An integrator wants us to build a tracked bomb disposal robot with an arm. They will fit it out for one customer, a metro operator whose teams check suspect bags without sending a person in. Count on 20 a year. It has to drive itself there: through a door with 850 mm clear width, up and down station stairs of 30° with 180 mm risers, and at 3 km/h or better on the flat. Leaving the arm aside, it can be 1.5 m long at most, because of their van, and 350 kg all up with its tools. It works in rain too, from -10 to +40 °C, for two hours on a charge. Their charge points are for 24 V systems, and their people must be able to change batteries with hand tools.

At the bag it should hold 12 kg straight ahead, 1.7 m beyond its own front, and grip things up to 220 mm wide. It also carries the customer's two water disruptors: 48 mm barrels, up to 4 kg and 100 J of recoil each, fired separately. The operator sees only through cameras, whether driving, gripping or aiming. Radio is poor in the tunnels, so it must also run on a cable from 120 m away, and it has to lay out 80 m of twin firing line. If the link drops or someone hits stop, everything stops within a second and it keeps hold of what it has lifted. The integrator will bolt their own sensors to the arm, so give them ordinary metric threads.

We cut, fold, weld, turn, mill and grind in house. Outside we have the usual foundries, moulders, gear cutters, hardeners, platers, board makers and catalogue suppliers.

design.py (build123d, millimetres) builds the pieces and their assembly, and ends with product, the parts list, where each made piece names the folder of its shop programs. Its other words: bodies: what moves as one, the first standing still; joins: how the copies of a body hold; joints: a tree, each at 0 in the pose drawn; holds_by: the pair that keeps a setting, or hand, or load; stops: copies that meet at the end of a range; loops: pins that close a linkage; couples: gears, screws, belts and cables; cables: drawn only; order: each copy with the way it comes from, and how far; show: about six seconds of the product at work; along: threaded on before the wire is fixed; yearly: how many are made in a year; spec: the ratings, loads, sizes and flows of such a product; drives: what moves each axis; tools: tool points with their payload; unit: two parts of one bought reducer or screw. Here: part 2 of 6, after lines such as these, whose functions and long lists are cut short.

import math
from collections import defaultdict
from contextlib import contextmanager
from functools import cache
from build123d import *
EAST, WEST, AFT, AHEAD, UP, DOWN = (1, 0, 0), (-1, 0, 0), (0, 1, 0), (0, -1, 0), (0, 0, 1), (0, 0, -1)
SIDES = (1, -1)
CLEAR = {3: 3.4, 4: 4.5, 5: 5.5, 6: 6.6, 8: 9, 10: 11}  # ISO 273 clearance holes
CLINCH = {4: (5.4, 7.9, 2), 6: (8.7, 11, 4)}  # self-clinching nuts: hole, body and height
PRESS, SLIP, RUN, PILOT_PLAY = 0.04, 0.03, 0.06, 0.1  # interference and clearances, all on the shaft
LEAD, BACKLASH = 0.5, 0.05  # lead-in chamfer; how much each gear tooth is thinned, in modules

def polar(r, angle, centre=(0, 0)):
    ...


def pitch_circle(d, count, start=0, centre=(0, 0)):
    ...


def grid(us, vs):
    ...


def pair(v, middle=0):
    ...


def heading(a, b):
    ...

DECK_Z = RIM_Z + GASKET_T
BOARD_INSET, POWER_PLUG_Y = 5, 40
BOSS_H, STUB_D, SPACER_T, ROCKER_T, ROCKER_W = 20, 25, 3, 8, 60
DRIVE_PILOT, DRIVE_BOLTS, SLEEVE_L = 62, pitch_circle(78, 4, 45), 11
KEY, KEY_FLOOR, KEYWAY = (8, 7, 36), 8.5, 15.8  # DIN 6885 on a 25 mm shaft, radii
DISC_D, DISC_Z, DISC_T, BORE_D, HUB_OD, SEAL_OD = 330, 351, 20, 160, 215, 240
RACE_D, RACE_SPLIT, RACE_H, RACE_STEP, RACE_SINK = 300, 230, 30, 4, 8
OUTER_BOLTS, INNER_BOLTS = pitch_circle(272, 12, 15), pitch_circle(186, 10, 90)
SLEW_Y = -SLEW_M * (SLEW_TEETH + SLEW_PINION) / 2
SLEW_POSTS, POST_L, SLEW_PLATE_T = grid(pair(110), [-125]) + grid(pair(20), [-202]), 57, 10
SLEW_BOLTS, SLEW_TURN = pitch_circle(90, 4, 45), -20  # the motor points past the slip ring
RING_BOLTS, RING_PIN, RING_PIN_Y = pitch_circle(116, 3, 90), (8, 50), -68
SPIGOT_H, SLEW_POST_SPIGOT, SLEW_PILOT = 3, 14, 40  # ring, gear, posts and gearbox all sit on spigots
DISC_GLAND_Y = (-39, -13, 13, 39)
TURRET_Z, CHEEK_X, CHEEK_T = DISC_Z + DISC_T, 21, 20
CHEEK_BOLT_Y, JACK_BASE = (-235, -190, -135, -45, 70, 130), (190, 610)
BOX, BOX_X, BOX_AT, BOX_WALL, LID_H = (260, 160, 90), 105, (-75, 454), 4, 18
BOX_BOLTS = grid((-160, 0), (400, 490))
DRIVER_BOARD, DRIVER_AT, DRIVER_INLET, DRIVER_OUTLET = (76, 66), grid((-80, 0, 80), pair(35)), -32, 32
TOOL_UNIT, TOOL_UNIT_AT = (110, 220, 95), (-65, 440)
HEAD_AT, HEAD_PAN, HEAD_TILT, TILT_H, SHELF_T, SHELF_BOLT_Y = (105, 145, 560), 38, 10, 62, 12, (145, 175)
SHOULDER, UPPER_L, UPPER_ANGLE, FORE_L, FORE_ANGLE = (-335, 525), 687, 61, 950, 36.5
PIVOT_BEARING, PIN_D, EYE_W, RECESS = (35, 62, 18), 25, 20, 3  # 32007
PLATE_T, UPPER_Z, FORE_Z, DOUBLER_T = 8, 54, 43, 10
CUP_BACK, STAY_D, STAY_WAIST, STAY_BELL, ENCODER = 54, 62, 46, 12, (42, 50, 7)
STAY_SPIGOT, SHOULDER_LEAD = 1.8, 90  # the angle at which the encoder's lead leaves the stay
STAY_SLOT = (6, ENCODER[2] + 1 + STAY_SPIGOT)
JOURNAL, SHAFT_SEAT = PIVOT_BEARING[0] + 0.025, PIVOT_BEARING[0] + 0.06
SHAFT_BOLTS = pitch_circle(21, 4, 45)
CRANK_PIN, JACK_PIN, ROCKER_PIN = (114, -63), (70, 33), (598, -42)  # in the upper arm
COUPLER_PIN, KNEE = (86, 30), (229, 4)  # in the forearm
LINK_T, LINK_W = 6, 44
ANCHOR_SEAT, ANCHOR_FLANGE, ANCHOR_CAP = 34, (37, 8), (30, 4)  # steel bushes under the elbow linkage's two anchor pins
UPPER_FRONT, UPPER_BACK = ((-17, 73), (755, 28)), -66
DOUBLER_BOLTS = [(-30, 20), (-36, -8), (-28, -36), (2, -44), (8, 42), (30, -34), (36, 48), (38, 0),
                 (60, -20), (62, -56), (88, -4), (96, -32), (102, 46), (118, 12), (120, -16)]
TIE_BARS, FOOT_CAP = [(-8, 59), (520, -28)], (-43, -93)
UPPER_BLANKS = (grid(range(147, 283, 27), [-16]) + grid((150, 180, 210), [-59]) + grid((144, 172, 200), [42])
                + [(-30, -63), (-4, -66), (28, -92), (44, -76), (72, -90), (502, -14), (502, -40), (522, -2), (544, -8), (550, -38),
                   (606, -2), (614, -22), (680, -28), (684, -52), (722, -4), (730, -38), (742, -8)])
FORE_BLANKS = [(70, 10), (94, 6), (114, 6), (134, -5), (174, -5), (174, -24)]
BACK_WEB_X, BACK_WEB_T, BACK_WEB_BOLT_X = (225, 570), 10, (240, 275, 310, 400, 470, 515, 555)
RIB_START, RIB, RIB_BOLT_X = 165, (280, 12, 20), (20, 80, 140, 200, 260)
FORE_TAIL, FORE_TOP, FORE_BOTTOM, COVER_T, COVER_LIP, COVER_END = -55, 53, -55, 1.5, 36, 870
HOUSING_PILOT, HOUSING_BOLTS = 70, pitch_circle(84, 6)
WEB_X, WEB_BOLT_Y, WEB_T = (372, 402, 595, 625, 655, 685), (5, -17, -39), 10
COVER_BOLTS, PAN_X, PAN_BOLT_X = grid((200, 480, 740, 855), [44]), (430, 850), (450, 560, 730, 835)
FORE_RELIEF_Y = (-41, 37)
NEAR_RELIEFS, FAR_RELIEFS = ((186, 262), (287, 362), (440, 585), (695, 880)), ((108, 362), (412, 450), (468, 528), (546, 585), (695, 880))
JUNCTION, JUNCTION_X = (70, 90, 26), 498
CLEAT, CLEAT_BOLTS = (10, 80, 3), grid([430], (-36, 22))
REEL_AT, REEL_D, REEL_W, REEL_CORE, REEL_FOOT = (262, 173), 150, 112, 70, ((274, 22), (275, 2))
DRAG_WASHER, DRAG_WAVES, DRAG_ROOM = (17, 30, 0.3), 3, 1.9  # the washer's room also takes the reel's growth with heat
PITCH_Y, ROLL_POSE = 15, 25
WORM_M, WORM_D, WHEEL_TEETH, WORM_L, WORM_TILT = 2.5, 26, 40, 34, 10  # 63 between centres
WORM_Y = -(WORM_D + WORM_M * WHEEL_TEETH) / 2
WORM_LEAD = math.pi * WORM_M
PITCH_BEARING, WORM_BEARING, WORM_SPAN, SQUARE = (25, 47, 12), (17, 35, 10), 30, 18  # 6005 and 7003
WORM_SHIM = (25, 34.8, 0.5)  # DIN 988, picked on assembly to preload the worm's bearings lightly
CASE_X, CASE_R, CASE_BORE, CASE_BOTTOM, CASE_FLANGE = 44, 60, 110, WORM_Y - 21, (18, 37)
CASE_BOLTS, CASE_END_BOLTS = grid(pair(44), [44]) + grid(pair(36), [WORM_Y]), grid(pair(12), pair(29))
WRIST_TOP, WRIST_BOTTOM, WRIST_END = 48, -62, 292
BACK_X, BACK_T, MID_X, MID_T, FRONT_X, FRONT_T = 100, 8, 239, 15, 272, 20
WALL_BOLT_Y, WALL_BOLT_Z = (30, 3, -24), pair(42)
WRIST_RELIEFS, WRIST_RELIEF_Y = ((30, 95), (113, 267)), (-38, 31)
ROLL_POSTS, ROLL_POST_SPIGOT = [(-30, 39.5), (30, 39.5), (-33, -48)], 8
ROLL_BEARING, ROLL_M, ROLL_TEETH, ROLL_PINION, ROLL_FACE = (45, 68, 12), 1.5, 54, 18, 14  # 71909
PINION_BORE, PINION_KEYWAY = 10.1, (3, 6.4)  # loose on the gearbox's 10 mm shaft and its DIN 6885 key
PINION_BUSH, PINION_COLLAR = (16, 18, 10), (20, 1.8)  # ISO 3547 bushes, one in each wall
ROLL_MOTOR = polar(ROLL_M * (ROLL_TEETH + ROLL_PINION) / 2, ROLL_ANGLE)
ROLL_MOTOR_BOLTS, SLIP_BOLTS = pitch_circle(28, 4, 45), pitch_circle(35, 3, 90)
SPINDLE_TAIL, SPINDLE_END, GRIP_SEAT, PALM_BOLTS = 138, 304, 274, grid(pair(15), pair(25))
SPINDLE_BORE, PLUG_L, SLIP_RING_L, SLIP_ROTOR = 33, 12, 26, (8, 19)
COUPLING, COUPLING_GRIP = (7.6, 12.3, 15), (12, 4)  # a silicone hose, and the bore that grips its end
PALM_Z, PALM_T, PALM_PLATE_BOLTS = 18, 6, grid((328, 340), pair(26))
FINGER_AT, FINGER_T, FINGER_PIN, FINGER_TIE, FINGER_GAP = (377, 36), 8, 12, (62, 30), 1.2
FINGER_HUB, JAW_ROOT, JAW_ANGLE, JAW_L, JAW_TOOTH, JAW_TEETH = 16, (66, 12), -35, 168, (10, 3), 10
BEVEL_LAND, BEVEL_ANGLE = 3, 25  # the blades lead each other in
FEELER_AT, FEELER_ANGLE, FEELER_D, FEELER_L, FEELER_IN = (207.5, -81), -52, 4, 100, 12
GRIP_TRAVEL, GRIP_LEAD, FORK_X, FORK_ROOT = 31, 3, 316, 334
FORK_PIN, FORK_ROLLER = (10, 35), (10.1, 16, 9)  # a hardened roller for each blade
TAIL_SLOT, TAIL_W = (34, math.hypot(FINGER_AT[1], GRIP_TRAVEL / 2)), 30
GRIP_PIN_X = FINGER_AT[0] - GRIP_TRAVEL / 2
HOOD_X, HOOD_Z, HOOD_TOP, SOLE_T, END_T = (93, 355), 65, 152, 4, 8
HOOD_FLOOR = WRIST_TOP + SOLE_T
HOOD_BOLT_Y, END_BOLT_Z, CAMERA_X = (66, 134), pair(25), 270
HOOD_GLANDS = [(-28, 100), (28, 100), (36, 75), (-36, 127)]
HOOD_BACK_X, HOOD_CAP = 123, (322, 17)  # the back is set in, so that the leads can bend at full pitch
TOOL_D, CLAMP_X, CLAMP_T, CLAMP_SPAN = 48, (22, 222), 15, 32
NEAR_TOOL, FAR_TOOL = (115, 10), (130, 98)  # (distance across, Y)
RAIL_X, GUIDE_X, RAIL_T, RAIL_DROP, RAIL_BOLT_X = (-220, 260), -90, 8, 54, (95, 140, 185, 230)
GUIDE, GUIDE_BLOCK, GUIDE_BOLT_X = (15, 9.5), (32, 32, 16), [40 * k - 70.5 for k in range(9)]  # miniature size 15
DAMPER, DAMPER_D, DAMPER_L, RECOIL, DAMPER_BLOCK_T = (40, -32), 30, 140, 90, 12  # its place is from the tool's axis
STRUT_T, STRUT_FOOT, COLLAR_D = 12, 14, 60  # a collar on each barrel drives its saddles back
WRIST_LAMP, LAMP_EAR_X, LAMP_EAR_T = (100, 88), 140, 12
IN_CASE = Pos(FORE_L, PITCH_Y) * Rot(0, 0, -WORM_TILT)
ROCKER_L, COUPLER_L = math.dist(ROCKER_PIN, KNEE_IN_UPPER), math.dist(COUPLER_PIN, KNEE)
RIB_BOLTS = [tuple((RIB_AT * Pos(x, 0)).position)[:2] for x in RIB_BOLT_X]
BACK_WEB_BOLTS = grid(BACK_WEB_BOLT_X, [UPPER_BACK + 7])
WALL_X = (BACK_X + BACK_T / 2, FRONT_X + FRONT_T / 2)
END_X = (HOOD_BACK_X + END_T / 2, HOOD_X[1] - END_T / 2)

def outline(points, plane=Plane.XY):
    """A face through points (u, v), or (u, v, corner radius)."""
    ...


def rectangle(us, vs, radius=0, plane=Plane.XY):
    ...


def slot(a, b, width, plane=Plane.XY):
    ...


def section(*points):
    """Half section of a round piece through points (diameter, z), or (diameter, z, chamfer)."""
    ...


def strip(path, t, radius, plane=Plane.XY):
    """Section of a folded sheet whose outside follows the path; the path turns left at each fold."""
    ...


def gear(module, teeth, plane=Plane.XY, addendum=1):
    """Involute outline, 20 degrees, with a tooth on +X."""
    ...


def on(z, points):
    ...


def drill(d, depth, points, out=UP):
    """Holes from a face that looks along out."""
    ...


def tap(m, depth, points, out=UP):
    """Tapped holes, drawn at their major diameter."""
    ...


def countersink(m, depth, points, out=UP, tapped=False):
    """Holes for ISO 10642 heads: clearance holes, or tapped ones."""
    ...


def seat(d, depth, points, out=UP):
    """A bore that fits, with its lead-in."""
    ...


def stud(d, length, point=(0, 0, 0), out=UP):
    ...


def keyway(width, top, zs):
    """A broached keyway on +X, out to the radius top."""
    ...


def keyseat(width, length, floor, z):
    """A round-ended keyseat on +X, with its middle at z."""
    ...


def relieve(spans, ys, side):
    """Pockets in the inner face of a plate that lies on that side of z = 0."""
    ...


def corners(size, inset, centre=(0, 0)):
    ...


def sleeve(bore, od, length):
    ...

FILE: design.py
@cache
def make_slew_plate():
    """Carries the turret's gearmotor under the deck, and in its tongue the pin that holds the slip ring's core"""
    half = [(34, -216, 10), (126, -140, 10), (126, -112, 10), (48, -86, 10), (14, -86, 6), (12, RING_PIN_Y + 12, 8)]
    with BuildPart() as p:
        extrude(outline(half + [(-x, y, r) for x, y, r in half[::-1]]), SLEW_PLATE_T)
        seat(SLEW_PILOT, SLEW_PLATE_T, [(0, SLEW_Y, SLEW_PLATE_T)])
        drill(CLEAR[8], SLEW_PLATE_T, on(SLEW_PLATE_T, SLEW_POSTS))
        drill(SLEW_POST_SPIGOT, SPIGOT_H, on(SLEW_PLATE_T, SLEW_POSTS))
        drill(RING_PIN[0], SLEW_PLATE_T, [(0, RING_PIN_Y, SLEW_PLATE_T)])
        with Locations(Pos(0, SLEW_Y) * Rot(0, 0, SLEW_TURN)):
            countersink(6, SLEW_PLATE_T, on(SLEW_PLATE_T, SLEW_BOLTS))
    return p.part


def post(bore, spigot, od, length):
    """A spacer with a spigot at each end."""
    d, h = spigot - SLIP, SPIGOT_H - 0.3
    with BuildPart() as p:
        revolve(section((bore, -h), (d, -h, 0.3), (d, 0), (od, 0), (od, length), (d, length), (d, length + h, 0.3),
                        (bore, length + h)), Axis.Z)
    return p.part


@cache
def make_slew_post():
    return post(CLEAR[8], SLEW_POST_SPIGOT, 20, POST_L)


@cache
def make_turret_hub():
    """Rises from the inner race through the deck's seal, and pilots in the race"""
    h = DISC_Z - DECK_Z + RACE_STEP
    with BuildPart() as p:
        revolve(section((BORE_D - 12, -4, 1), (BORE_D - RUN, -4, LEAD), (BORE_D - RUN, 0), (HUB_OD, 0, 1),
                        (HUB_OD, h, 1), (BORE_D - 12, h, 1)), Axis.Z)
        drill(CLEAR[8], h, on(h, INNER_BOLTS))
    return p.part


CHEEK_BOLTS = grid(pair(CHEEK_X + CHEEK_T / 2), CHEEK_BOLT_Y)


@cache
def make_turret_disc():
    with BuildPart() as p:
        stud(DISC_D, DISC_T)
        extrude(outline([(-48, -255, 12), (48, -255, 12), (70, -120), (-70, -120)]), DISC_T)
        tap(16, DISC_T, on(DISC_T, grid([0], DISC_GLAND_Y)))  # M16 x 1.5: each cable rises through a gland
        drill(CLEAR[8], DISC_T, on(DISC_T, INNER_BOLTS))
        drill(14, 8.5, on(DISC_T, INNER_BOLTS))
        countersink(8, DISC_T, on(0, CHEEK_BOLTS), DOWN)
        tap(5, 14, on(0, RING_BOLTS), DOWN)
    return p.part


def cheek():
    """Turret side, with the shoulder's bearing in its nose and the actuator's pin in its rear post."""
    (y, z), t = SHOULDER, CHEEK_T
    with BuildPart() as p:
        extrude(outline([(-252, TURRET_Z), (150, TURRET_Z), (220, 560, 40), (220, 640, 28), (160, 640, 28),
                         (126, 575, 20), (126, 508, 20), (-110, 508, 60), (-250, 556, 60), (y, z + 44), (y, z - 44),
                         (y + 34, z - 44, 14), (-252, 420, 20)]), t)
        stud(88, t, (y, z, 0))
        extrude(rectangle((-120, -15), (400, 480), 20), t, mode=Mode.SUBTRACT)
        extrude(rectangle((55, 135), (400, 480), 20), t, mode=Mode.SUBTRACT)
        seat(PIVOT_BEARING[1], PIVOT_BEARING[2], [(y, z, t)])
        drill(CUP_BACK, t, [(y, z, t)])
        drill(PIN_D, t, [(*JACK_BASE, t)])
        tap(8, 22, [(u, TURRET_Z, t / 2) for u in CHEEK_BOLT_Y], AHEAD)
    return p.part


@cache
def make_near_cheek():
    with BuildPart() as p:
        add(cheek())
        tap(6, CHEEK_T, on(CHEEK_T, BOX_BOLTS))
        countersink(6, CHEEK_T, on(0, grid(SHELF_BOLT_Y, [HEAD_AT[2] - SHELF_T / 2])), DOWN)
    return p.part


@cache
def make_far_cheek():
    with BuildPart() as p:
        add(cheek())
        mirror(about=Plane.XY, mode=Mode.REPLACE)
        tap(4, CHEEK_T, on(0, corners(TOOL_UNIT[1::-1], 6, TOOL_UNIT_AT)))
    return p.part


BOX_STAND = BOX_X - CHEEK_X - CHEEK_T


@cache
def make_box_stand():
    """Holds the driver box off the cheek."""
    with BuildPart() as p:
        extrude(rectangle((0, BOX_STAND), (TURRET_Z + 2, 538), 2), 15)
        drill(CLEAR[6], BOX_STAND, [(BOX_STAND, z, 7.5) for _, z in BOX_BOLTS[:2]], EAST)
    return p.part


IN_BOX = [(y - BOX_AT[0], z - BOX_AT[1]) for y, z in BOX_BOLTS]
DRIVER_POSTS = [q for at in DRIVER_AT for q in corners(DRIVER_BOARD, BOARD_INSET, at)]


@cache
def make_board_plate():
    """Carries the six driver boards in the box"""
    with BuildPart() as p:
        x, y, c = BOX[0] / 2 - 6, BOX[1] / 2 - 6, 14
        extrude(outline([(-x + c, -y), (x - c, -y), (x, -y + c), (x, y - c), (x - c, y), (-x + c, y), (-x, y - c),
                         (-x, -y + c)]), 2)
        drill(CLEAR[6], 2, on(2, IN_BOX))
        drill(4.2, 2, on(2, DRIVER_POSTS))
    return p.part


HEAD_BOLTS = pitch_circle(44, 3)


@cache
def make_camera_shelf():
    x, y, _ = HEAD_AT
    root = CHEEK_X + CHEEK_T
    with BuildPart() as p:
        extrude(outline([(root, 130), (x - 20, y - 36, 20), (x + 36, y - 36, 25), (x + 36, y + 36, 25), (root, 190)]), SHELF_T)
        tap(6, 20, [(root, u, SHELF_T / 2) for u in SHELF_BOLT_Y], WEST)
        drill(CLEAR[5], SHELF_T, [(x + u, y + v, SHELF_T) for u, v in HEAD_BOLTS])
    return p.part


# ---- Shoulder and elbow share shaft, bearings, spacers, encoder and actuator
@cache
def make_pivot_shaft():
    end, d = UPPER_Z + RECESS, JOURNAL
    with BuildPart() as p:
        revolve(section((0, -end), (d, -end, LEAD), (d, end, LEAD), (0, end)), Axis.Z)
        for s in SIDES:
            tap(5, 14, on(s * end, SHAFT_BOLTS), (0, 0, s))
    return p.part


@cache
def make_pivot_spacer():
    """Faced to suit at assembly: it sets the preload of the tapered bearings"""
    return sleeve(35.1, 44, SPACER_T)


def stay(half):
    """A tube round the shaft that holds the two bearing cups apart; the joint's encoder lies in one bell."""
    d, end, floor = CUP_BACK - RUN, half + STAY_SPIGOT, half - ENCODER[2] - 1
    side = [(STAY_WAIST, half - STAY_BELL), (STAY_D, half - STAY_BELL), (STAY_D, half), (d, half), (d, end, 0.3),
            (ENCODER[1], end, 0.3), (ENCODER[1], floor), (PIVOT_BEARING[0] + 2, floor)]
    with BuildPart() as p:
        revolve(section(*side, *[(d, -z, *c) for d, z, *c in side[::-1]]), Axis.Z)
        extrude(rectangle((0, STAY_D), pair(STAY_SLOT[0] / 2), plane=Plane.XY.offset(end)), -STAY_SLOT[1], mode=Mode.SUBTRACT)  # for the lead
    return p.part


@cache
def make_shoulder_stay():
    return stay(CHEEK_X)


@cache
def make_elbow_stay():
    return stay(FORE_Z - HOUSING_IN)


def pin(half, d=PIN_D):
    """A pin that is screwed at both ends."""
    with BuildPart() as p:
        revolve(section((0, -half), (d - SLIP, -half, LEAD), (d - SLIP, half, LEAD), (0, half)), Axis.Z)
        for s in SIDES:
            tap(6, 16, [(0, 0, s * half)], (0, 0, s))
    return p.part


LINK_Z = (EYE_W / 2 + 0.5, EYE_W / 2 + LINK_T + 1)  # inner faces of the rocker links and the coupler links
KNEE_HALF = LINK_Z[1] + LINK_T + 0.3


@cache
def make_cross_pin():
    return pin(UPPER_Z + RECESS)


ANCHOR_END = PLATE_T - ANCHOR_CAP[1]  # how far an anchor pin reaches into each plate


@cache
def make_rocker_pin():
    return pin(UPPER_Z + ANCHOR_END)


@cache
def make_forearm_pin():
    return pin(FORE_Z + ANCHOR_END)


@cache
def make_anchor_bush():
    """Fills the arm plate's whole thickness, and is bonded in line on its pin; z = 0 is the plate's inner face"""
    (flange, h), d = ANCHOR_FLANGE, ANCHOR_SEAT - SLIP
    with BuildPart() as p:
        revolve(section((PIN_D, -h, LEAD), (flange, -h, LEAD), (flange, 0), (d, 0), (d, PLATE_T, 0.3), (ANCHOR_CAP[0], PLATE_T),
                        (ANCHOR_CAP[0], ANCHOR_END), (PIN_D, ANCHOR_END)), Axis.Z)
    return p.part


@cache
def make_anchor_cap():
    """Lies flush in a bush, so that only its screw shows. With one cap off, the pin is drawn out sideways."""
    d, t = ANCHOR_CAP[0] - 2 * PILOT_PLAY, ANCHOR_CAP[1]
    with BuildPart() as p:
        revolve(section((0, 0), (d, 0, 0.3), (d, t), (0, t)), Axis.Z)
        countersink(6, t, [(0, 0, t)])
    return p.part


@cache
def make_turret_pin():
    return pin(CHEEK_X + CHEEK_T)


@cache
def make_knee_pin():
    return pin(KNEE_HALF)


@cache
def make_tie_bar():
    return pin(UPPER_Z, 16)


SLEEVE_Z = {"long": LINK_Z[0] + LINK_T + 0.2, "middle": EYE_W / 2 + 0.2, "short": LINK_Z[1] + LINK_T + 0.2}
SLEEVES = {"long": UPPER_Z - ANCHOR_FLANGE[1] - SLEEVE_Z["long"], "middle": UPPER_Z - DOUBLER_T - SLEEVE_Z["middle"],
           "short": FORE_Z - ANCHOR_FLANGE[1] - SLEEVE_Z["short"]}  # they centre eyes and links on their pins


@cache
def make_long_sleeve():
    return sleeve(25.1, 30, SLEEVES["long"])


@cache
def make_middle_sleeve():
    return sleeve(25.1, 30, SLEEVES["middle"])


@cache
def make_short_sleeve():
    return sleeve(25.1, 30, SLEEVES["short"])


def link(length):
    with BuildPart() as p:
        extrude(slot((0, 0), (length, 0), LINK_W), LINK_T)
        seat(28, LINK_T, on(LINK_T, grid((0, length), [0])))
    return p.part


@cache
def make_rocker_link():
    return link(ROCKER_L)


@cache
def make_coupler_link():
    return link(COUPLER_L)


UPPER_PINS = [CRANK_PIN, JACK_PIN]
UPPER_SHAFTS = [(0, 0), (UPPER_L, 0)]
UPPER_SHAFT_BOLTS = [(x + u, v) for x, _ in UPPER_SHAFTS for u, v in SHAFT_BOLTS]


@cache
def make_near_upper_plate():
    """z = 0 is the inner face; the shafts and the actuators' pins sit in recesses there."""
    with BuildPart() as p:
        extrude(outline([(*UPPER_FRONT[0], 10), (*UPPER_FRONT[1], 18), (745, UPPER_BACK, 30), (215, UPPER_BACK, 300),
                         (-58, -126, 30), (-88, -42, 25)]), PLATE_T)
        seat(SHAFT_SEAT, RECESS, on(0, UPPER_SHAFTS), DOWN)
        seat(PIN_D, RECESS, on(0, UPPER_PINS), DOWN)
        seat(ANCHOR_SEAT, PLATE_T, [(*ROCKER_PIN, 0)], DOWN)
        countersink(5, PLATE_T, on(PLATE_T, UPPER_SHAFT_BOLTS + DOUBLER_BOLTS + BACK_WEB_BOLTS + RIB_BOLTS))
        countersink(6, PLATE_T, on(PLATE_T, UPPER_PINS + TIE_BARS))
        countersink(5, PLATE_T, on(PLATE_T, UPPER_BLANKS), tapped=True)  # accessory points, closed by screws
        tap(8, PLATE_T, [(*FOOT_CAP, PLATE_T)])
    return p.part


@cache
def make_far_upper_plate():
    with BuildPart() as p:
        add(make_near_upper_plate())
        mirror(about=Plane.XY, mode=Mode.REPLACE)
    return p.part


@cache
def make_doubler():
    """Thickens the upper arm's foot round the shoulder shaft and both actuator pins"""
    with BuildPart() as p:
        extrude(outline([(-46, 28, 12), (6, 52, 12), (30, 62, 12), (134, 58, 12), (140, -82, 20), (90, -86, 20),
                         (-46, -50, 14)]), DOUBLER_T)
        drill(SHAFT_SEAT, DOUBLER_T, [(0, 0, DOUBLER_T)])
        drill(PIN_D, DOUBLER_T, on(DOUBLER_T, UPPER_PINS))
        tap(5, DOUBLER_T, on(DOUBLER_T, DOUBLER_BOLTS))
    return p.part


@cache
def make_foot_boss():
    """The round boss on the upper arm's foot."""
    with BuildPart() as p:
        revolve(section((0, 0), (30, 0), (30, 4), (46, 4), (46, 12, 2), (0, 12)), Axis.Z)
        countersink(8, 12, [(0, 0, 12)])
    return p.part


@cache
def make_back_web():
    """Closes the back of the upper arm"""
    with BuildPart() as p:
        extrude(rectangle(BACK_WEB_X, pair(UPPER_Z)), BACK_WEB_T)
        for x in (290, 400, 505):
            extrude(slot((x - 18, 0), (x + 18, 0), 44), BACK_WEB_T, mode=Mode.SUBTRACT)
        for s in SIDES:
            tap(5, 12, [(x, s * UPPER_Z, BACK_WEB_T / 2) for x in BACK_WEB_BOLT_X], (0, s, 0))
    return p.part


@cache
def make_front_rib():
    length, w, h = RIB
    with BuildPart() as p:
        extrude(rectangle((0, length), pair(w / 2)), h)
        tap(5, h, on(h, grid(RIB_BOLT_X, [0])))
    return p.part


# ---- Forearm
WEB_BOLTS = grid(WEB_X, WEB_BOLT_Y)


def from_case(u, v, *radius):
    return (*tuple((IN_CASE * Pos(u, v)).position)[:2], *radius)


FORE_CASE_BOLTS = [from_case(*q) for q in CASE_BOLTS]


def forearm_plate():
    """z = 0 is the inner face."""
    head = [from_case(*q) for q in ((-CASE_X, CASE_BOTTOM, 12), (CASE_X, CASE_BOTTOM, 8), (CASE_R, -24, 40), (CASE_R, CASE_R, 36),
                                    (-CASE_R, CASE_R, 36))]  # round the worm case, between the wrist's plates
    with BuildPart() as p:
        extrude(outline([(FORE_TAIL, FORE_BOTTOM, 28), (PAN_X[1] + 5, FORE_BOTTOM, 20), *head, (COVER_END + 14, FORE_TOP, 8),
                         (FORE_TAIL, FORE_TOP, 4)]), PLATE_T)
        seat(HOUSING_PILOT, PLATE_T, [(0, 0, 0)], DOWN)
        seat(ANCHOR_SEAT, PLATE_T, [(*COUPLER_PIN, 0)], DOWN)
        drill(41, PLATE_T, [(FORE_L, PITCH_Y, PLATE_T)])
        countersink(5, PLATE_T, on(PLATE_T, HOUSING_BOLTS + WEB_BOLTS + FORE_CASE_BOLTS))
        tap(4, PLATE_T, on(PLATE_T, COVER_BOLTS))
        tap(4, 12, [(x, FORE_BOTTOM, PLATE_T / 2) for x in PAN_BOLT_X], AHEAD)
    return p.part


@cache
def make_far_forearm_plate():
    with BuildPart() as p:
        add(forearm_plate())
        tap(4, PLATE_T, on(PLATE_T, corners(JUNCTION[1::-1], 6, (JUNCTION_X, 0))))
        relieve(FAR_RELIEFS, FORE_RELIEF_Y, 1)
    return p.part


@cache
def make_near_forearm_plate():
    with BuildPart() as p:
        add(forearm_plate())
        mirror(about=Plane.XY, mode=Mode.REPLACE)
        tap(6, PLATE_T, on(0, REEL_FOOT))
        tap(4, PLATE_T, on(0, CLEAT_BOLTS))
        countersink(5, PLATE_T, on(-PLATE_T, FORE_BLANKS), DOWN, tapped=True)  # accessory points, closed by screws
        relieve(NEAR_RELIEFS, FORE_RELIEF_Y, -1)
    return p.part


HOUSING_IN = PIVOT_BEARING[2] + 2 - PLATE_T


@cache
def make_elbow_housing():
    """Bearing cup holder; z = 0 lies on the forearm plate's inner face"""
    _, od, w = PIVOT_BEARING
    with BuildPart() as p:
        revolve(section((CUP_BACK, -HOUSING_IN, 0.3), (98, -HOUSING_IN, 1), (98, 0), (HOUSING_PILOT - PILOT_PLAY, 0),
                        (HOUSING_PILOT - PILOT_PLAY, PLATE_T, LEAD), (od, PLATE_T, LEAD), (od, PLATE_T - w),
                        (CUP_BACK, PLATE_T - w)), Axis.Z)
        tap(5, HOUSING_IN, on(0, HOUSING_BOLTS))
    return p.part


@cache
def make_forearm_web():
    """Cross wall with the harness's way"""
    with BuildPart() as p:
        extrude(rectangle(pair(FORE_Z), (-47, FORE_TOP)), WEB_T)
        extrude(rectangle(pair(30), (-40, 46), 10), WEB_T, mode=Mode.SUBTRACT)
        for s in SIDES:
            tap(5, 11, [(s * FORE_Z, y, WEB_T / 2) for y in WEB_BOLT_Y], (s, 0, 0))
    return p.part


COVER_Z, COVER_Y = FORE_Z + PLATE_T + COVER_T, FORE_TOP + 2 * COVER_T
COVER_PATH = [(COVER_LIP, -COVER_Z), (COVER_Y, -COVER_Z), (COVER_Y, COVER_Z), (COVER_LIP, COVER_Z)]


@cache
def make_forearm_cover():
    with BuildPart() as p:
        extrude(strip(COVER_PATH, COVER_T, COVER_T, Plane.YZ.offset(FORE_TAIL)), COVER_END - FORE_TAIL)
        for s in SIDES:
            drill(CLEAR[4], COVER_T, on(s * COVER_Z, COVER_BOLTS), (0, 0, s))
    return p.part


PAN_BOLTS = grid(PAN_BOLT_X, pair(FORE_Z + PLATE_T / 2))


@cache
def make_forearm_pan():
    with BuildPart() as p:
        extrude(rectangle(PAN_X, pair(COVER_Z), 4), COVER_T)
        drill(CLEAR[4], COVER_T, on(COVER_T, PAN_BOLTS))
    return p.part


@cache
def make_line_cleat():
    w, length, t = CLEAT
    (x, low), (_, high) = CLEAT_BOLTS
    with BuildPart() as p:
        extrude(slot(*grid([x], pair((length - w) / 2, (low + high) / 2)), w), t)
        drill(CLEAR[4], t, on(t, CLEAT_BOLTS))
    return p.part


REEL_STEP = COVER_LIP - 2


@cache
def make_reel_arm():
    """Stepped to clear the cover's lip; z = 0 is its outer face."""
    with BuildPart() as p:
        (x, y), w = REEL_AT, 18
        low = REEL_FOOT[1]
        extrude(outline([(low[0] + 1 - w, low[1] - 12, 4), (low[0] + 1 + w, low[1] - 12, 4), (x - 1 + w, y + w, 14),
                         (x - 1 - w, y + w, 14)]), 10)
        extrude(rectangle(pair(50, x), (REEL_STEP, y + 30), plane=Plane.XY.offset(10 - COVER_T)), COVER_T,
                mode=Mode.SUBTRACT)
        drill(CLEAR[6], 10, on(10, REEL_FOOT))
        drill(12, 10, [(x, y, 10)])
    return p.part


REEL_END = 3 + REEL_W + DRAG_ROOM


@cache
def make_reel_axle():
    with BuildPart() as p:
        revolve(section((0, -7.5), (12 - SLIP, -7.5, LEAD), (12 - SLIP, 0), (28, 0), (28, 3), (15.8, 3),
                        (15.8, REEL_END, LEAD), (0, REEL_END)), Axis.Z)
        tap(6, 16, [(0, 0, REEL_END)])
        tap(6, 16, [(0, 0, -7.5)], DOWN)
    return p.part


@cache
def make_reel():
    with BuildPart() as p:
        revolve(section((16, 0, LEAD), (REEL_D, 0, 1), (REEL_D, 6), (REEL_CORE, 6), (REEL_CORE, REEL_W - 6),
                        (REEL_D, REEL_W - 6), (REEL_D, REEL_W, 1), (16, REEL_W, LEAD)), Axis.Z)
    return p.part


# ---- Wrist pitch: a worm gear in a closed case at the forearm's tip
PITCH_SEAT, WORM_SEAT = 46.98, 34.98  # N7 for the outer rings
CASE_FLOOR = FORE_Z - PITCH_BEARING[2] - 2
CASE_RELIEF = (pair(28), (CASE_BOTTOM + 4, -CASE_BORE / 2 - 4), 6.5, 22)  # its x, its y, corner radius and depth


@cache
def make_worm_case():
    with BuildPart() as p:
        half = [(CASE_X, CASE_BOTTOM, 2), (CASE_X, -40, 11), (CASE_R, -24, 20), (CASE_R, CASE_R, 36)]
        extrude(outline(half + [(-x, y, r) for x, y, r in half[::-1]]), FORE_Z, both=True)
        seat(CASE_BORE, FORE_Z + CASE_FLOOR, [(0, 0, FORE_Z)])
        seat(PITCH_SEAT, 2 * FORE_Z, [(0, 0, -FORE_Z)], DOWN)
        for s in SIDES:
            seat(WORM_SEAT, CASE_X, [(s * CASE_X, WORM_Y, 0)], (s, 0, 0))
            tap(4, 13, [(s * CASE_X, WORM_Y + u, v) for u, v in CASE_END_BOLTS], (s, 0, 0))
            tap(5, 11, on(s * FORE_Z, CASE_BOLTS), (0, 0, s))
            extrude(rectangle(*CASE_RELIEF[:3], Plane.XY.offset(s * FORE_Z)), -s * CASE_RELIEF[3], mode=Mode.SUBTRACT)
    return p.part


@cache
def make_case_lid():
    """Second bearing seat of the pitch shaft"""
    _, od, w = PITCH_BEARING
    with BuildPart() as p:
        revolve(section((41, CASE_FLOOR), (58, CASE_FLOOR, 1), (58, FORE_Z - 8), (CASE_BORE + 2 * PRESS, FORE_Z - 8, LEAD),
                        (CASE_BORE + 2 * PRESS, FORE_Z, LEAD), (od, FORE_Z, LEAD), (od, FORE_Z - w), (41, FORE_Z - w)), Axis.Z)
    return p.part


WORM_PILOT = CASE_X - WORM_SPAN - WORM_BEARING[2]
CAP_SPIGOT = WORM_PILOT - WORM_SHIM[2]


@cache
def make_worm_cap():
    """Preloads the worm's bearings through a shim"""
    with BuildPart() as p:
        extrude(rectangle(*map(pair, CASE_FLANGE), 6), 5)
        revolve(section((0, 0), (WORM_SEAT - RUN, 0), (WORM_SEAT - RUN, -CAP_SPIGOT), (27, -CAP_SPIGOT),
                        (27, 2 - CAP_SPIGOT), (0, 2 - CAP_SPIGOT)), Axis.Z)
        countersink(4, 5, on(5, CASE_END_BOLTS))
    return p.part


WORM_TIP, WORM_ROOT, WORM_SLOT = WORM_D + 2 * WORM_M, WORM_D - 2.5 * WORM_M, (5.1, 7)
WORM_JOURNAL = WORM_BEARING[0] + 0.01  # k5, ground


def worm_gap(r):
    return WORM_LEAD / 2 + BACKLASH * WORM_M + (2 * r - WORM_D) * math.tan(math.radians(20))


def worm_blank(d=WORM_JOURNAL):
    """Its ends are chamfered down to the root, so that the thread runs out blunt."""
    end, neck, half = WORM_SPAN + WORM_BEARING[2], WORM_ROOT - 0.2, WORM_L / 2
    side = [(d, WORM_SPAN), (neck, WORM_SPAN), (neck, half + (WORM_TIP - neck) / 2), (WORM_TIP, half)]
    with BuildPart() as p:
        revolve(section((0, -end - WORM_SLOT[1]), (d, -end - WORM_SLOT[1], LEAD), *[(q, -z) for q, z in side], *side[::-1],
                        (d, end, LEAD), (0, end)), Axis.Z)
    return p.part


@cache
def make_worm():
    """Right-hand, one start, hardened; the gearmotor's tang drives the slot in its end"""
    tip, root, end, d = WORM_TIP, WORM_ROOT, WORM_SPAN + WORM_BEARING[2], WORM_BEARING[0]
    groove = [(r, s * worm_gap(r) / 2) for r, s in ((root / 2, -1), (tip / 2 + 0.5, -1), (tip / 2 + 0.5, 1), (root / 2, 1))]
    turn = Solid.sweep(outline(groove, Plane.XZ).face(), Wire(Edge.make_helix(WORM_LEAD, WORM_LEAD, WORM_D / 2)),
                       is_frenet=True)
    with BuildPart() as p:
        add(worm_blank())
        for k in range(-4, 4):
            add(Pos(0, 0, k * WORM_LEAD) * turn, mode=Mode.SUBTRACT)
        extrude(rectangle(pair(d), pair(WORM_SLOT[0] / 2), plane=Plane.XY.offset(-end)), -WORM_SLOT[1], mode=Mode.SUBTRACT)
    return p.part

WHEEL_HUB, WHEEL_FACE = FORE_Z - PITCH_BEARING[2] - SLEEVE_L, 20


@cache
def make_worm_wheel():
    """Bought throated wheel, bored and keyed. Its flanks wrap the worm but are drawn as plain helices"""
    twist = math.degrees(WHEEL_FACE / WORM_D / (WHEEL_TEETH / 2))
    low = Plane.XY.offset(-WHEEL_FACE / 2).rotated((0, 0, 180 / WHEEL_TEETH - 90 - WORM_TILT - twist / 2))
    with BuildPart() as p:
        teeth = gear(WORM_M, WHEEL_TEETH, low, addendum=1.5).face()
        add(Solid.extrude_linear_with_rotation(teeth, (0, 0, 0), (0, 0, WHEEL_FACE), twist))
        Torus(-WORM_Y, WORM_D / 2 - WORM_M, mode=Mode.SUBTRACT)
        for s in SIDES:
            drill(80, 6, [(0, 0, s * WHEEL_FACE / 2)], (0, 0, s))
        revolve(section((0, -WHEEL_HUB), (44, -WHEEL_HUB, 1), (44, WHEEL_HUB, 1), (0, WHEEL_HUB)), Axis.Z)
        seat(25, 2 * WHEEL_HUB, [(0, 0, WHEEL_HUB)])
        keyway(KEY[0], KEYWAY, pair(WHEEL_HUB))
    return p.part


@cache
def make_pitch_shaft():
    """Its square ends drive the wrist's side plates"""
    end, flat = UPPER_Z + PLATE_T - 0.3, (SQUARE - SLIP) / 2
    with BuildPart() as p:
        revolve(section((0, -end), (25, -end, LEAD), (25, end, LEAD), (0, end)), Axis.Z)
        for s in SIDES:
            for k in range(4):
                extrude(rectangle((flat, 15), pair(15), plane=Plane.XY.offset(s * UPPER_Z).rotated((0, 0, 90 * k))),
                        s * PLATE_T, mode=Mode.SUBTRACT)
            tap(6, 16, [(0, 0, s * end)], (0, 0, s))
        keyseat(KEY[0], KEY[2], KEY_FLOOR, 0)
    return p.part


# ---- Wrist
WALL_BOLTS, WRIST_PAN_X = grid(WALL_X, WALL_BOLT_Y), (125, 265)
CLAMP_MID = [x + CLAMP_T / 2 for x in CLAMP_X]
NEAR_RAIL_BOLTS, FAR_RAIL_BOLTS = (grid(RAIL_BOLT_X, [y - RAIL_DROP - RAIL_T / 2]) for _, y in (NEAR_TOOL, FAR_TOOL))


def wrist_plate():
    with BuildPart() as p:
        extrude(outline([(-36, WRIST_TOP, 30), (-36, -36, 30), (80, WRIST_BOTTOM, 60), (WRIST_END, WRIST_BOTTOM, 8),
                         (WRIST_END, WRIST_TOP)]), PLATE_T)
        extrude(rectangle(pair(SQUARE / 2), pair(SQUARE / 2)), PLATE_T, mode=Mode.SUBTRACT)
        countersink(5, PLATE_T, on(PLATE_T, WALL_BOLTS))
        tap(4, 12, [(x, WRIST_BOTTOM, PLATE_T / 2) for x in WRIST_PAN_X], AHEAD)
        relieve(WRIST_RELIEFS, WRIST_RELIEF_Y, 1)
    return p.part


@cache
def make_far_wrist_plate():
    with BuildPart() as p:
        add(wrist_plate())
        countersink(5, PLATE_T, on(0, FAR_RAIL_BOLTS), DOWN)
    return p.part


@cache
def make_near_wrist_plate():
    with BuildPart() as p:
        add(wrist_plate())
        mirror(about=Plane.XY, mode=Mode.REPLACE)
        countersink(5, PLATE_T, on(0, NEAR_RAIL_BOLTS))
    return p.part


def wrist_wall(t):
    """Cross wall of the wrist: X across, Y up, Z forward along the roll axis."""
    with BuildPart() as p:
        extrude(rectangle(pair(UPPER_Z), (WRIST_BOTTOM, WRIST_TOP)), t)
        for s in SIDES:
            tap(5, 11, [(s * UPPER_Z, y, t / 2) for y in WALL_BOLT_Y], (s, 0, 0))
        tap(4, 9, [(x, WRIST_TOP, t / 2) for x in WALL_BOLT_Z], AFT)
    return p.part


@cache
def make_back_wall():
    with BuildPart() as p:
        add(wrist_wall(BACK_T))
        tap(3, BACK_T, on(BACK_T, SLIP_BOLTS))
    return p.part


@cache
def make_motor_wall():
    """Rear spindle bearing, and one bore for the roll motor and its pinion's bush. It hangs on the front wall alone"""
    with BuildPart() as p:
        extrude(outline([(-39, 47, 7), (39, 47, 7), (53, -26, 20), (53, -61, 16), (-42, -57, 9)]), MID_T)
        seat(ROLL_BEARING[1], MID_T - 2, [(0, 0, 0)], DOWN)
        drill(63, MID_T, [(0, 0, MID_T)])
        drill(CLEAR[5], MID_T, on(MID_T, ROLL_POSTS))
        drill(ROLL_POST_SPIGOT, SPIGOT_H, on(MID_T, ROLL_POSTS))
        seat(PINION_BUSH[1], MID_T, [(*ROLL_MOTOR, MID_T)])
        countersink(3, MID_T, [(ROLL_MOTOR[0] + u, ROLL_MOTOR[1] + v, MID_T) for u, v in ROLL_MOTOR_BOLTS])
    return p.part


@cache
def make_roll_post():
    """Three are faced as a set to suit the roll gear's hub: they line the two bearings up and preload them"""
    return post(CLEAR[5], ROLL_POST_SPIGOT, 12, FRONT_X - MID_X - MID_T)


@cache
def make_front_wall():
    """Front spindle bearing and seal, and the roll pinion's outer bush"""
    with BuildPart() as p:
        add(wrist_wall(FRONT_T))
        seat(ROLL_BEARING[1], FRONT_T - 2, [(0, 0, FRONT_T)])
        drill(63, FRONT_T, [(0, 0, FRONT_T)])
        tap(5, 15, on(0, ROLL_POSTS), DOWN)
        drill(ROLL_POST_SPIGOT, SPIGOT_H, on(0, ROLL_POSTS), DOWN)
        seat(PINION_BUSH[1], PINION_BUSH[2] + 1, [(*ROLL_MOTOR, 0)], DOWN)
    return p.part


WRIST_PAN_BOLTS = grid(WRIST_PAN_X, pair(UPPER_Z + PLATE_T / 2))


@cache
def make_wrist_pan():
    with BuildPart() as p:
        extrude(rectangle((BACK_X, WRIST_END - 6), pair(UPPER_Z + PLATE_T + 2), 4), COVER_T)
        drill(CLEAR[4], COVER_T, on(COVER_T, WRIST_PAN_BOLTS))
    return p.part


ROLL_SEATS = (MID_X + MID_T - 2 - ROLL_BEARING[2], FRONT_X + 2)  # X of the two bearings
ROLL_GEAR_X, ROLL_KEY, ROLL_KEY_FLOOR, ROLL_KEYWAY = MID_X + MID_T + 2, (6, 6, 16), 19, 25.3
SPINDLE_THREAD = (ROLL_SEATS[0] - 12, ROLL_SEATS[0] - 0.5)


@cache
def make_spindle():
    """Hollow: the gripper's motor lies inside it. z is the distance from the pitch axis"""
    d, shoulder = ROLL_BEARING[0], ROLL_SEATS[1] + ROLL_BEARING[2]
    with BuildPart() as p:
        revolve(section((SPINDLE_BORE, SPINDLE_TAIL, LEAD), (40, SPINDLE_TAIL, LEAD), (40, SPINDLE_THREAD[0]),
                        (d, SPINDLE_THREAD[0], 1), (d, shoulder), (52, shoulder), (52, WRIST_END + 2), (72, WRIST_END + 2),
                        (72, SPINDLE_END, LEAD), (38, SPINDLE_END, LEAD), (38, GRIP_SEAT), (SPINDLE_BORE, GRIP_SEAT)), Axis.Z)
        keyseat(ROLL_KEY[0], ROLL_KEY[2], ROLL_KEY_FLOOR, ROLL_GEAR_X + ROLL_FACE / 2)
        tap(5, 10, on(SPINDLE_END, [(v, u) for u, v in PALM_BOLTS]))
        tap(4, 6, [(20, 0, SPINDLE_TAIL + PLUG_L / 2)], EAST)
    return p.part


@cache
def make_spindle_plug():
    """Turns the slip ring's rotor through a soft hose, which lets it float. A set screw holds it in the spindle"""
    d, (bore, grip), clear = SPINDLE_BORE - RUN, COUPLING_GRIP, 16
    with BuildPart() as p:
        revolve(section((clear, -2, LEAD), (40, -2, LEAD), (40, 0), (d, 0), (d, PLUG_L, LEAD), (bore, PLUG_L), (bore, PLUG_L - grip, LEAD),
                        (clear, PLUG_L - grip)), Axis.Z)
    return p.part


@cache
def make_roll_gear():
    """Its hub parts the two bearings"""
    a, b = ROLL_SEATS[0] + ROLL_BEARING[2] - ROLL_GEAR_X, ROLL_SEATS[1] - ROLL_GEAR_X
    with BuildPart() as p:
        extrude(gear(ROLL_M, ROLL_TEETH), ROLL_FACE)
        stud(58, b - a, (0, 0, a))
        seat(ROLL_BEARING[0] + SLIP, b - a, [(0, 0, b)])
        keyway(ROLL_KEY[0], ROLL_KEYWAY, (a, b))
    return p.part


PINION_JOURNAL, PINION_ENDS = PINION_BUSH[0] - SLIP, pair(ROLL_FACE / 2 + PINION_COLLAR[1] + PINION_BUSH[2], ROLL_FACE / 2)


def pinion_blank(d=PINION_JOURNAL, middle=PINION_COLLAR[0]):
    (collar, h), (rear, front) = PINION_COLLAR, PINION_ENDS
    with BuildPart() as p:
        revolve(section((0, rear), (d, rear, LEAD), (d, -h), (collar, -h), (collar, ROLL_FACE + h), (d, ROLL_FACE + h), (d, front, LEAD),
                        (0, front)), Axis.Z)
        stud(middle, ROLL_FACE)
        seat(PINION_BORE, front - rear, [(0, 0, rear)], DOWN)
    return p.part


@cache
def make_roll_pinion():
    """It runs in a bush on each side of its teeth, so the gearbox's shaft carries torque alone"""
    with BuildPart() as p:
        extrude(gear(ROLL_M, ROLL_PINION), ROLL_FACE)
        drill(PINION_BORE, ROLL_FACE, [(0, 0, ROLL_FACE)])
        add(pinion_blank())
        keyway(*PINION_KEYWAY, PINION_ENDS)
    return p.part


# ---- Gripper
PALM_D, PALM_FACE, PALM_LUG, LUG_Y = 78, SPINDLE_END + 10, 32, (19, 33)


@cache
def make_palm():
    """Flange with two lugs for the palm plates. Z runs along the roll axis."""
    back = SPINDLE_END + 0.1  # stands off the spindle, so that the spigot clamps the grip motor's flange
    with BuildPart() as p:
        revolve(section((26, GRIP_SEAT + 3), (38 - PILOT_PLAY, GRIP_SEAT + 3, LEAD), (38 - PILOT_PLAY, back), (PALM_D, back),
                        (PALM_D, PALM_FACE), (26, PALM_FACE)), Axis.Z)
        for s in SIDES:
            extrude(rectangle(pair(PALM_Z), [s * y for y in LUG_Y], plane=Plane.XY.offset(PALM_FACE)), PALM_LUG)
        drill(CLEAR[5], 10, on(PALM_FACE, [(v, u) for u, v in PALM_BOLTS]))
        tap(5, 2 * PALM_Z, [(PALM_Z, y, z) for z, y in PALM_PLATE_BOLTS], EAST)
    return p.part


FINGER_PIVOTS = grid([FINGER_AT[0]], pair(FINGER_AT[1]))


@cache
def make_palm_plate():
    with BuildPart() as p:
        half = [(321, 36, 8), (358, 42, 30), (396, 60, 14)]
        extrude(outline(half + [(x, -y, r) for x, y, r in half[::-1]]), PALM_T)
        drill(FINGER_PIN, PALM_T, on(PALM_T, FINGER_PIVOTS))
        countersink(5, PALM_T, on(PALM_T, PALM_PLATE_BOLTS))
    return p.part


FORK_SLOT, FORK_R = 1.5 * FINGER_T + FINGER_GAP + 0.4, 4.5


@cache
def make_fork():
    """Screwed onto the grip nut; slides between the palm plates"""
    z, end = PALM_Z - 0.1, GRIP_PIN_X + 12
    with BuildPart() as p:
        extrude(outline([(FORK_X, -z), (end, -z), (end, -FORK_SLOT), (FORK_ROOT, -FORK_SLOT, FORK_R), (FORK_ROOT, FORK_SLOT, FORK_R),
                         (end, FORK_SLOT), (end, z), (FORK_X, z)]), 13, both=True)
        tap(18, FORK_ROOT - FORK_X + 5, [(FORK_X, 0, 0)], WEST)  # M18 x 1.5
        drill(FORK_PIN[0], 2 * z, [(GRIP_PIN_X, z, 0)], AFT)
    return p.part


@cache
def make_fork_pin(d=FORK_PIN[0] + PRESS):
    """Hardened and ground; the rollers turn on it"""
    with BuildPart() as p:
        revolve(section((0, 0), (d, 0, LEAD), (d, FORK_PIN[1], LEAD), (0, FORK_PIN[1])), Axis.Z)
    return p.part


@cache
def make_fork_roller():
    """Turns on the fork's pin and rolls in a blade's slot, in grease"""
    return sleeve(*FORK_ROLLER)


TAIL_ANGLE = heading(FINGER_AT, (GRIP_PIN_X, 0))


def on_jaw(back, out):
    """A point so far back from a finger's tip, and so far out from the roots of its teeth."""
    return polar(out, JAW_ANGLE - 90, polar(JAW_L - back, JAW_ANGLE, JAW_ROOT))


BEVEL_EDGE = [on_jaw(back, JAW_TOOTH[1]) for back in (JAW_TEETH * JAW_TOOTH[0], -10)]


@cache
def make_finger():
    """Cranked tong blade about its pivot, toothed to the very tip, with a slot in its tail."""
    teeth = [on_jaw(k * JAW_TOOTH[0] / 2, JAW_TOOTH[1] * (1 - k % 2)) for k in range(2 * JAW_TEETH)]
    tail, end = lambda r, side: polar(side, TAIL_ANGLE + 90, polar(r, TAIL_ANGLE)), TAIL_SLOT[1] + TAIL_W / 2
    with BuildPart() as p:
        extrude(outline([(-13, 12, 14), (62, 48, 26), (130, -8, 60), (212, -76, 4), *teeth, (*JAW_ROOT, 12),
                         (16, -14, 8), (*tail(end, TAIL_W / 2), 14), (*tail(end, -TAIL_W / 2), 14)]), FINGER_T / 2, both=True)
        square_to_edge = Plane((*BEVEL_EDGE[0], 0), (*polar(1, JAW_ANGLE + 90), 0), (*polar(1, JAW_ANGLE), 0))
        for s in SIDES:
            slope = [polar(r, s * BEVEL_ANGLE, (0, s * BEVEL_LAND / 2)) for r in (-2, 8)]
            extrude(outline([*slope, (slope[0][0], slope[1][1])], square_to_edge), math.dist(*BEVEL_EDGE), mode=Mode.SUBTRACT)
        seat(FINGER_HUB, FINGER_T, [(0, 0, FINGER_T / 2)])
        drill(8, FINGER_T, [(*FINGER_TIE, FINGER_T / 2)])
        drill(FEELER_D, FEELER_IN + 2, [(*polar(2, FEELER_ANGLE, FEELER_AT), 0)], (*polar(1, FEELER_ANGLE), 0))
        extrude(slot(*[tail(r, 0) for r in TAIL_SLOT], FORK_ROLLER[1] + 0.1), FINGER_T, both=True, mode=Mode.SUBTRACT)
    return p.part


@cache
def make_finger_pin():
    end = PALM_Z + PALM_T
    with BuildPart() as p:
        revolve(section((0, -end), (FINGER_PIN + PRESS, -end, LEAD), (FINGER_PIN + PRESS, -PALM_Z), (FINGER_PIN - RUN, -PALM_Z),
                        (FINGER_PIN - RUN, end, LEAD), (0, end)), Axis.Z)
    return p.part


BLADE_PITCH = FINGER_T + FINGER_GAP
HUB_HALF = PALM_Z - 0.1


@cache
def make_finger_hub():
    """Pressed into a finger's blades. It runs on the pin from one palm plate to the other, so the tip can't sag"""
    return sleeve(FINGER_PIN, FINGER_HUB + PRESS, 2 * HUB_HALF)


# ---- Wrist camera and tool mounts
SOLE_BOLTS, HOOD_IN = grid(WALL_X, WALL_BOLT_Z), HOOD_Z - COVER_T
END_BOLTS = grid(END_X, END_BOLT_Z)
CAMERA_BOLTS = grid(pair(45, CAMERA_X), pair(33))
SOLE_HOLE = (190, -34)


@cache
def make_camera_sole():
    """Floor of the camera box and lid of the wrist."""
    with BuildPart() as p:
        extrude(rectangle(HOOD_X, pair(HOOD_IN)), SOLE_T)
        countersink(4, SOLE_T, on(SOLE_T, SOLE_BOLTS))
        countersink(4, SOLE_T, on(0, END_BOLTS), DOWN)
        tap(4, SOLE_T, on(SOLE_T, CAMERA_BOLTS))
        drill(32, SOLE_T, [(*SOLE_HOLE, SOLE_T)])
    return p.part


def hood_end():
    """Fills the hood's section, bends and all."""
    top = HOOD_TOP - COVER_T
    with BuildPart() as p:
        extrude(outline([(-HOOD_IN, HOOD_FLOOR), (HOOD_IN, HOOD_FLOOR), (HOOD_IN, top, COVER_T), (-HOOD_IN, top, COVER_T)]), END_T)
        for s in SIDES:
            tap(4, 9, [(s * HOOD_IN, y, END_T / 2) for y in HOOD_BOLT_Y], (s, 0, 0))
        tap(4, 9, [(x, HOOD_FLOOR, END_T / 2) for x in END_BOLT_Z], AHEAD)
    return p.part


WINDOW = (pair(46), (70, 136))


@cache
def make_window_frame():
    with BuildPart() as p:
        add(hood_end())
        extrude(rectangle(*WINDOW, 8), END_T, mode=Mode.SUBTRACT)
    return p.part


@cache
def make_hood_back():
    with BuildPart() as p:
        add(hood_end())
        tap(16, END_T, on(END_T, HOOD_GLANDS))  # M16 x 1.5 glands
    return p.part


HOOD_PATH = [(WRIST_TOP, -HOOD_Z), (HOOD_TOP, -HOOD_Z), (HOOD_TOP, HOOD_Z), (WRIST_TOP, HOOD_Z)]
HOOD_BOLTS = grid(END_X, HOOD_BOLT_Y)
EAR_END = WRIST_LAMP[0] + 11
EAR_BOLTS = grid([LAMP_EAR_X + LAMP_EAR_T / 2], pair(12, WRIST_LAMP[1]))


@cache
def make_hood():
    with BuildPart() as p:
        extrude(strip(HOOD_PATH, COVER_T, COVER_T, Plane.YZ.offset(HOOD_X[0])), HOOD_X[1] - HOOD_X[0])
        for s in SIDES:
            drill(CLEAR[4], COVER_T, on(s * HOOD_Z, HOOD_BOLTS), (0, 0, s))
        drill(CLINCH[4][0], COVER_T, on(-HOOD_Z, EAR_BOLTS), DOWN)
        drill(CLINCH[6][0], COVER_T, [(HOOD_CAP[0], HOOD_TOP, HOOD_CAP[1])], AFT)
    return p.part


@cache
def make_hood_cap():
    """The round boss on top of the hood."""
    with BuildPart() as p:
        revolve(section((0, 0), (46, 0), (46, 10, 2), (0, 10)), Axis.Z)
        countersink(6, 10, [(0, 0, 10)])
    return p.part


@cache
def make_lamp_ear():
    x, y = WRIST_LAMP
    with BuildPart() as p:
        extrude(outline([(HOOD_Z, y - 19), (EAR_END, y - 19, 3), (EAR_END, y + 19, 3), (HOOD_Z, y + 19)]), LAMP_EAR_T)
        drill(CLEAR[8], LAMP_EAR_T, [(x, y, LAMP_EAR_T)])
        drill(CLEAR[4], EAR_END - HOOD_Z, [(HOOD_Z, v, LAMP_EAR_T / 2) for _, v in EAR_BOLTS], WEST)
    return p.part


WRIST_OUT, CLAMP_GAP, CLAMP_EAR = UPPER_Z + PLATE_T, 1, 10
SADDLE_H, BLOCK_BOLTS = RAIL_DROP - GUIDE_BLOCK[2], pair(12.5)


@cache
def make_clamp_cap():
    """Upper half of a split tool clamp, about the tool's axis."""
    w = CLAMP_SPAN + 7
    with BuildPart() as p:
        extrude(outline([(CLAMP_GAP, -w), (CLAMP_EAR, -w, 2), (CLAMP_EAR, -24.5, 3.2), (32, -24.5, 17), (32, 24.5, 17),
                         (CLAMP_EAR, 24.5, 3.2), (CLAMP_EAR, w, 2), (CLAMP_GAP, w)]), CLAMP_T)
        drill(TOOL_D, CLAMP_T, [(0, 0, CLAMP_T)])
        drill(CLEAR[5], CLAMP_EAR, [(CLAMP_EAR, y, CLAMP_T / 2) for y in pair(CLAMP_SPAN)], EAST)
    return p.part


@cache
def make_tool_saddle():
    """Lower half of a tool clamp, about the tool's axis. It rides on a guide block; the rear one's lug takes the damper's rod."""
    w, (x, y) = CLAMP_SPAN + 7, DAMPER
    with BuildPart() as p:
        extrude(outline([(-w, -CLAMP_GAP), (-w, -18, 6), (-18, -SADDLE_H, 4), (x + 7, -SADDLE_H, 4), (x + 7, y + 8, 6), (w, -16, 8),
                         (w, -CLAMP_GAP)]), CLAMP_T)
        drill(TOOL_D, CLAMP_T, [(0, 0, CLAMP_T)])
        drill(CLEAR[6], CLAMP_T, [(x, y, CLAMP_T)])
        countersink(4, CLAMP_T, [(0, y, CLAMP_T)])
        tap(5, 14, [(u, -CLAMP_GAP, CLAMP_T / 2) for u in pair(CLAMP_SPAN)], AFT)
        drill(CLEAR[3], SADDLE_H, [(u, 0, CLAMP_T / 2) for u in BLOCK_BOLTS], AFT)
        drill(6, SADDLE_H - 9, [(u, 0, CLAMP_T / 2) for u in BLOCK_BOLTS], AFT)
    return p.part


COLLAR_X, STRUT_L = CLAMP_X[1] + CLAMP_T, CLAMP_X[1] - CLAMP_X[0] - CLAMP_T


@cache
def make_recoil_strut():
    """Leads the shot from the front saddle, under the barrel, to the damper's rod; Y is from the tool's axis."""
    y = DAMPER[0]
    with BuildPart() as p:
        extrude(outline([(0, y - 26, 2), (STRUT_L, -8, 2), (STRUT_L, 8, 2), (STRUT_FOOT + 16, y - 7, 10), (STRUT_FOOT, y - 7, 1.5),
                         (STRUT_FOOT, y + 7, 1), (0, y + 7, 1)]), STRUT_T / 2, both=True)
        drill(CLEAR[6], STRUT_FOOT, [(0, y, 0)], WEST)
        tap(4, 14, [(STRUT_L, 0, 0)], EAST)
    return p.part


DAMPER_X, DAMPER_BOLT_SPAN = CLAMP_X[0] - RECOIL - DAMPER_L, 12  # where each damper's foot stands
NEAR_DAMPER_BOLTS = grid([DAMPER_X - DAMPER_BLOCK_T / 2], pair(DAMPER_BOLT_SPAN, NEAR_TOOL[0] + DAMPER[0]))
FAR_DAMPER_BOLTS = grid([DAMPER_X - DAMPER_BLOCK_T / 2], pair(DAMPER_BOLT_SPAN, DAMPER[0] - FAR_TOOL[0]))


def tool_rail(edge, windows, y, damper_bolts):
    """A bar that stands off a wrist plate, with a guide along x at y and a damper's block."""
    side = math.copysign(1, y)
    with BuildPart() as p:
        extrude(outline(edge), RAIL_T)
        for xs in windows:
            extrude(rectangle(xs, (side * (WRIST_OUT + 14), y - side * 12), 8), RAIL_T, mode=Mode.SUBTRACT)
        tap(5, 11, [(x, side * WRIST_OUT, RAIL_T / 2) for x in RAIL_BOLT_X], (0, -side, 0))
        tap(3, RAIL_T, on(RAIL_T, grid(GUIDE_BOLT_X, [y])))
        countersink(6, RAIL_T, on(0, damper_bolts), DOWN)
    return p.part


@cache
def make_tool_rail():
    """Under the near tool, with its recoil damper at the rear."""
    (rear, front), y = RAIL_X, NEAR_TOOL[0]
    return tool_rail([(rear, y + 16, 4), (-100, y - 10, 30), (30, y - 14, 30), (80, WRIST_OUT), (front - 14, WRIST_OUT), (front, y - 14, 10),
                      (front, y + 10, 6), (0, y + 54, 60), (rear, y + 60, 4)], [(104, 232)], y, NEAR_DAMPER_BOLTS)


@cache
def make_far_tool_rail():
    (rear, front), y = RAIL_X, -FAR_TOOL[0]
    return tool_rail([(rear, y + 60, 4), (40, y + 60, 10), (56, -WRIST_OUT), (front - 14, -WRIST_OUT), (front, y + 14, 10),
                      (front, y - 10, 4), (-100, y - 10, 30), (rear, y + 16, 4)], [(104, 232)], y, FAR_DAMPER_BOLTS)


@cache
def make_damper_block():
    """About the damper's axis."""
    foot = -RAIL_DROP - DAMPER[1]
    with BuildPart() as p:
        extrude(outline([(-19, foot), (19, foot), (15, 15, 13), (-15, 15, 13)]), DAMPER_BLOCK_T)
        countersink(8, DAMPER_BLOCK_T, [(0, 0, 0)], DOWN)
        tap(6, 16, [(u, foot, DAMPER_BLOCK_T / 2) for u in pair(DAMPER_BOLT_SPAN)], AHEAD)
    return p.part


# ---- Bought parts, to their catalogue outlines
HEADS = {"Cap": {3: (5.5, 3), 4: (7, 4), 5: (8.5, 5), 6: (10, 6), 8: (13, 8), 10: (16, 10)},
         "Button": {3: (5.7, 1.65), 4: (7.6, 2.2), 5: (9.5, 2.75), 6: (10.5, 3.3), 8: (14, 4.4), 10: (17.5, 5.5)}}
SOCKETS = {3: 2, 4: 2.5, 5: 3, 6: 4, 8: 5, 10: 6}


def hexagon(across, z=0):
    return outline(pitch_circle(across / math.cos(math.radians(30)), 6), Plane.XY.offset(z))


@cache
def make_screw(kind, m, length):
    """ISO 4762 cap, ISO 7380 button, ISO 10642 flat or ISO 4017 hexagon head."""
    shank = [(0, -length), (m, -length, 0.1 * m)]
    with BuildPart() as p:
        if kind == "Flat":
            top = 0
            revolve(section(*shank, (m, -0.62 * m), (2.24 * m, 0), (0, 0)), Axis.Z)
        elif kind == "Hex":
            revolve(section(*shank, (m, 0), (0, 0)), Axis.Z)
            extrude(hexagon(1.6 * m), 0.64 * m)
        else:
            d, top = HEADS[kind][m]
            crown = [(d, top, 0.1 * m)] if kind == "Cap" else [(d, 0.15 * top), (0.82 * d, 0.62 * top), (0.52 * d, top)]
            revolve(section(*shank, (m, 0), (d, 0), *crown, (0, top)), Axis.Z)
        if kind != "Hex":
            extrude(hexagon(SOCKETS[m], top), -0.35 * m, mode=Mode.SUBTRACT)
    return p.part


@cache
def make_nut(m, across, h):
    with BuildPart() as p:
        extrude(hexagon(across), h)
        drill(m, h, [(0, 0, h)])
    return p.part


@cache
def make_ring(bore, od, h):
    with BuildPart() as p:
        revolve(section((bore, 0), (od, 0), (od, h), (bore, h)), Axis.Z)
    return p.part


@cache
def make_rod(d, length):
    with BuildPart() as p:
        revolve(section((0, 0), (d, 0, 0.1 * d), (d, length, 0.1 * d), (0, length)), Axis.Z)
    return p.part


@cache
def make_clinch_nut(m):
    hole, body, h = CLINCH[m]
    with BuildPart() as p:
        revolve(section((m, -0.9), (hole, -0.9), (hole, 0), (body, 0), (body, h), (m, h)), Axis.Z)
    return p.part


@cache
def make_stud(d, length):
    """Threaded rod."""
    with BuildPart() as p:
        stud(d, length, out=DOWN)
    return p.part


@cache
def make_set_screw(m, length):
    """ISO 4026."""
    with BuildPart() as p:
        revolve(section((0, -length), (m, -length, 0.15 * m), (m, 0, 0.1 * m), (0, 0)), Axis.Z)
        extrude(hexagon(m / 2), -0.4 * m, mode=Mode.SUBTRACT)
    return p.part
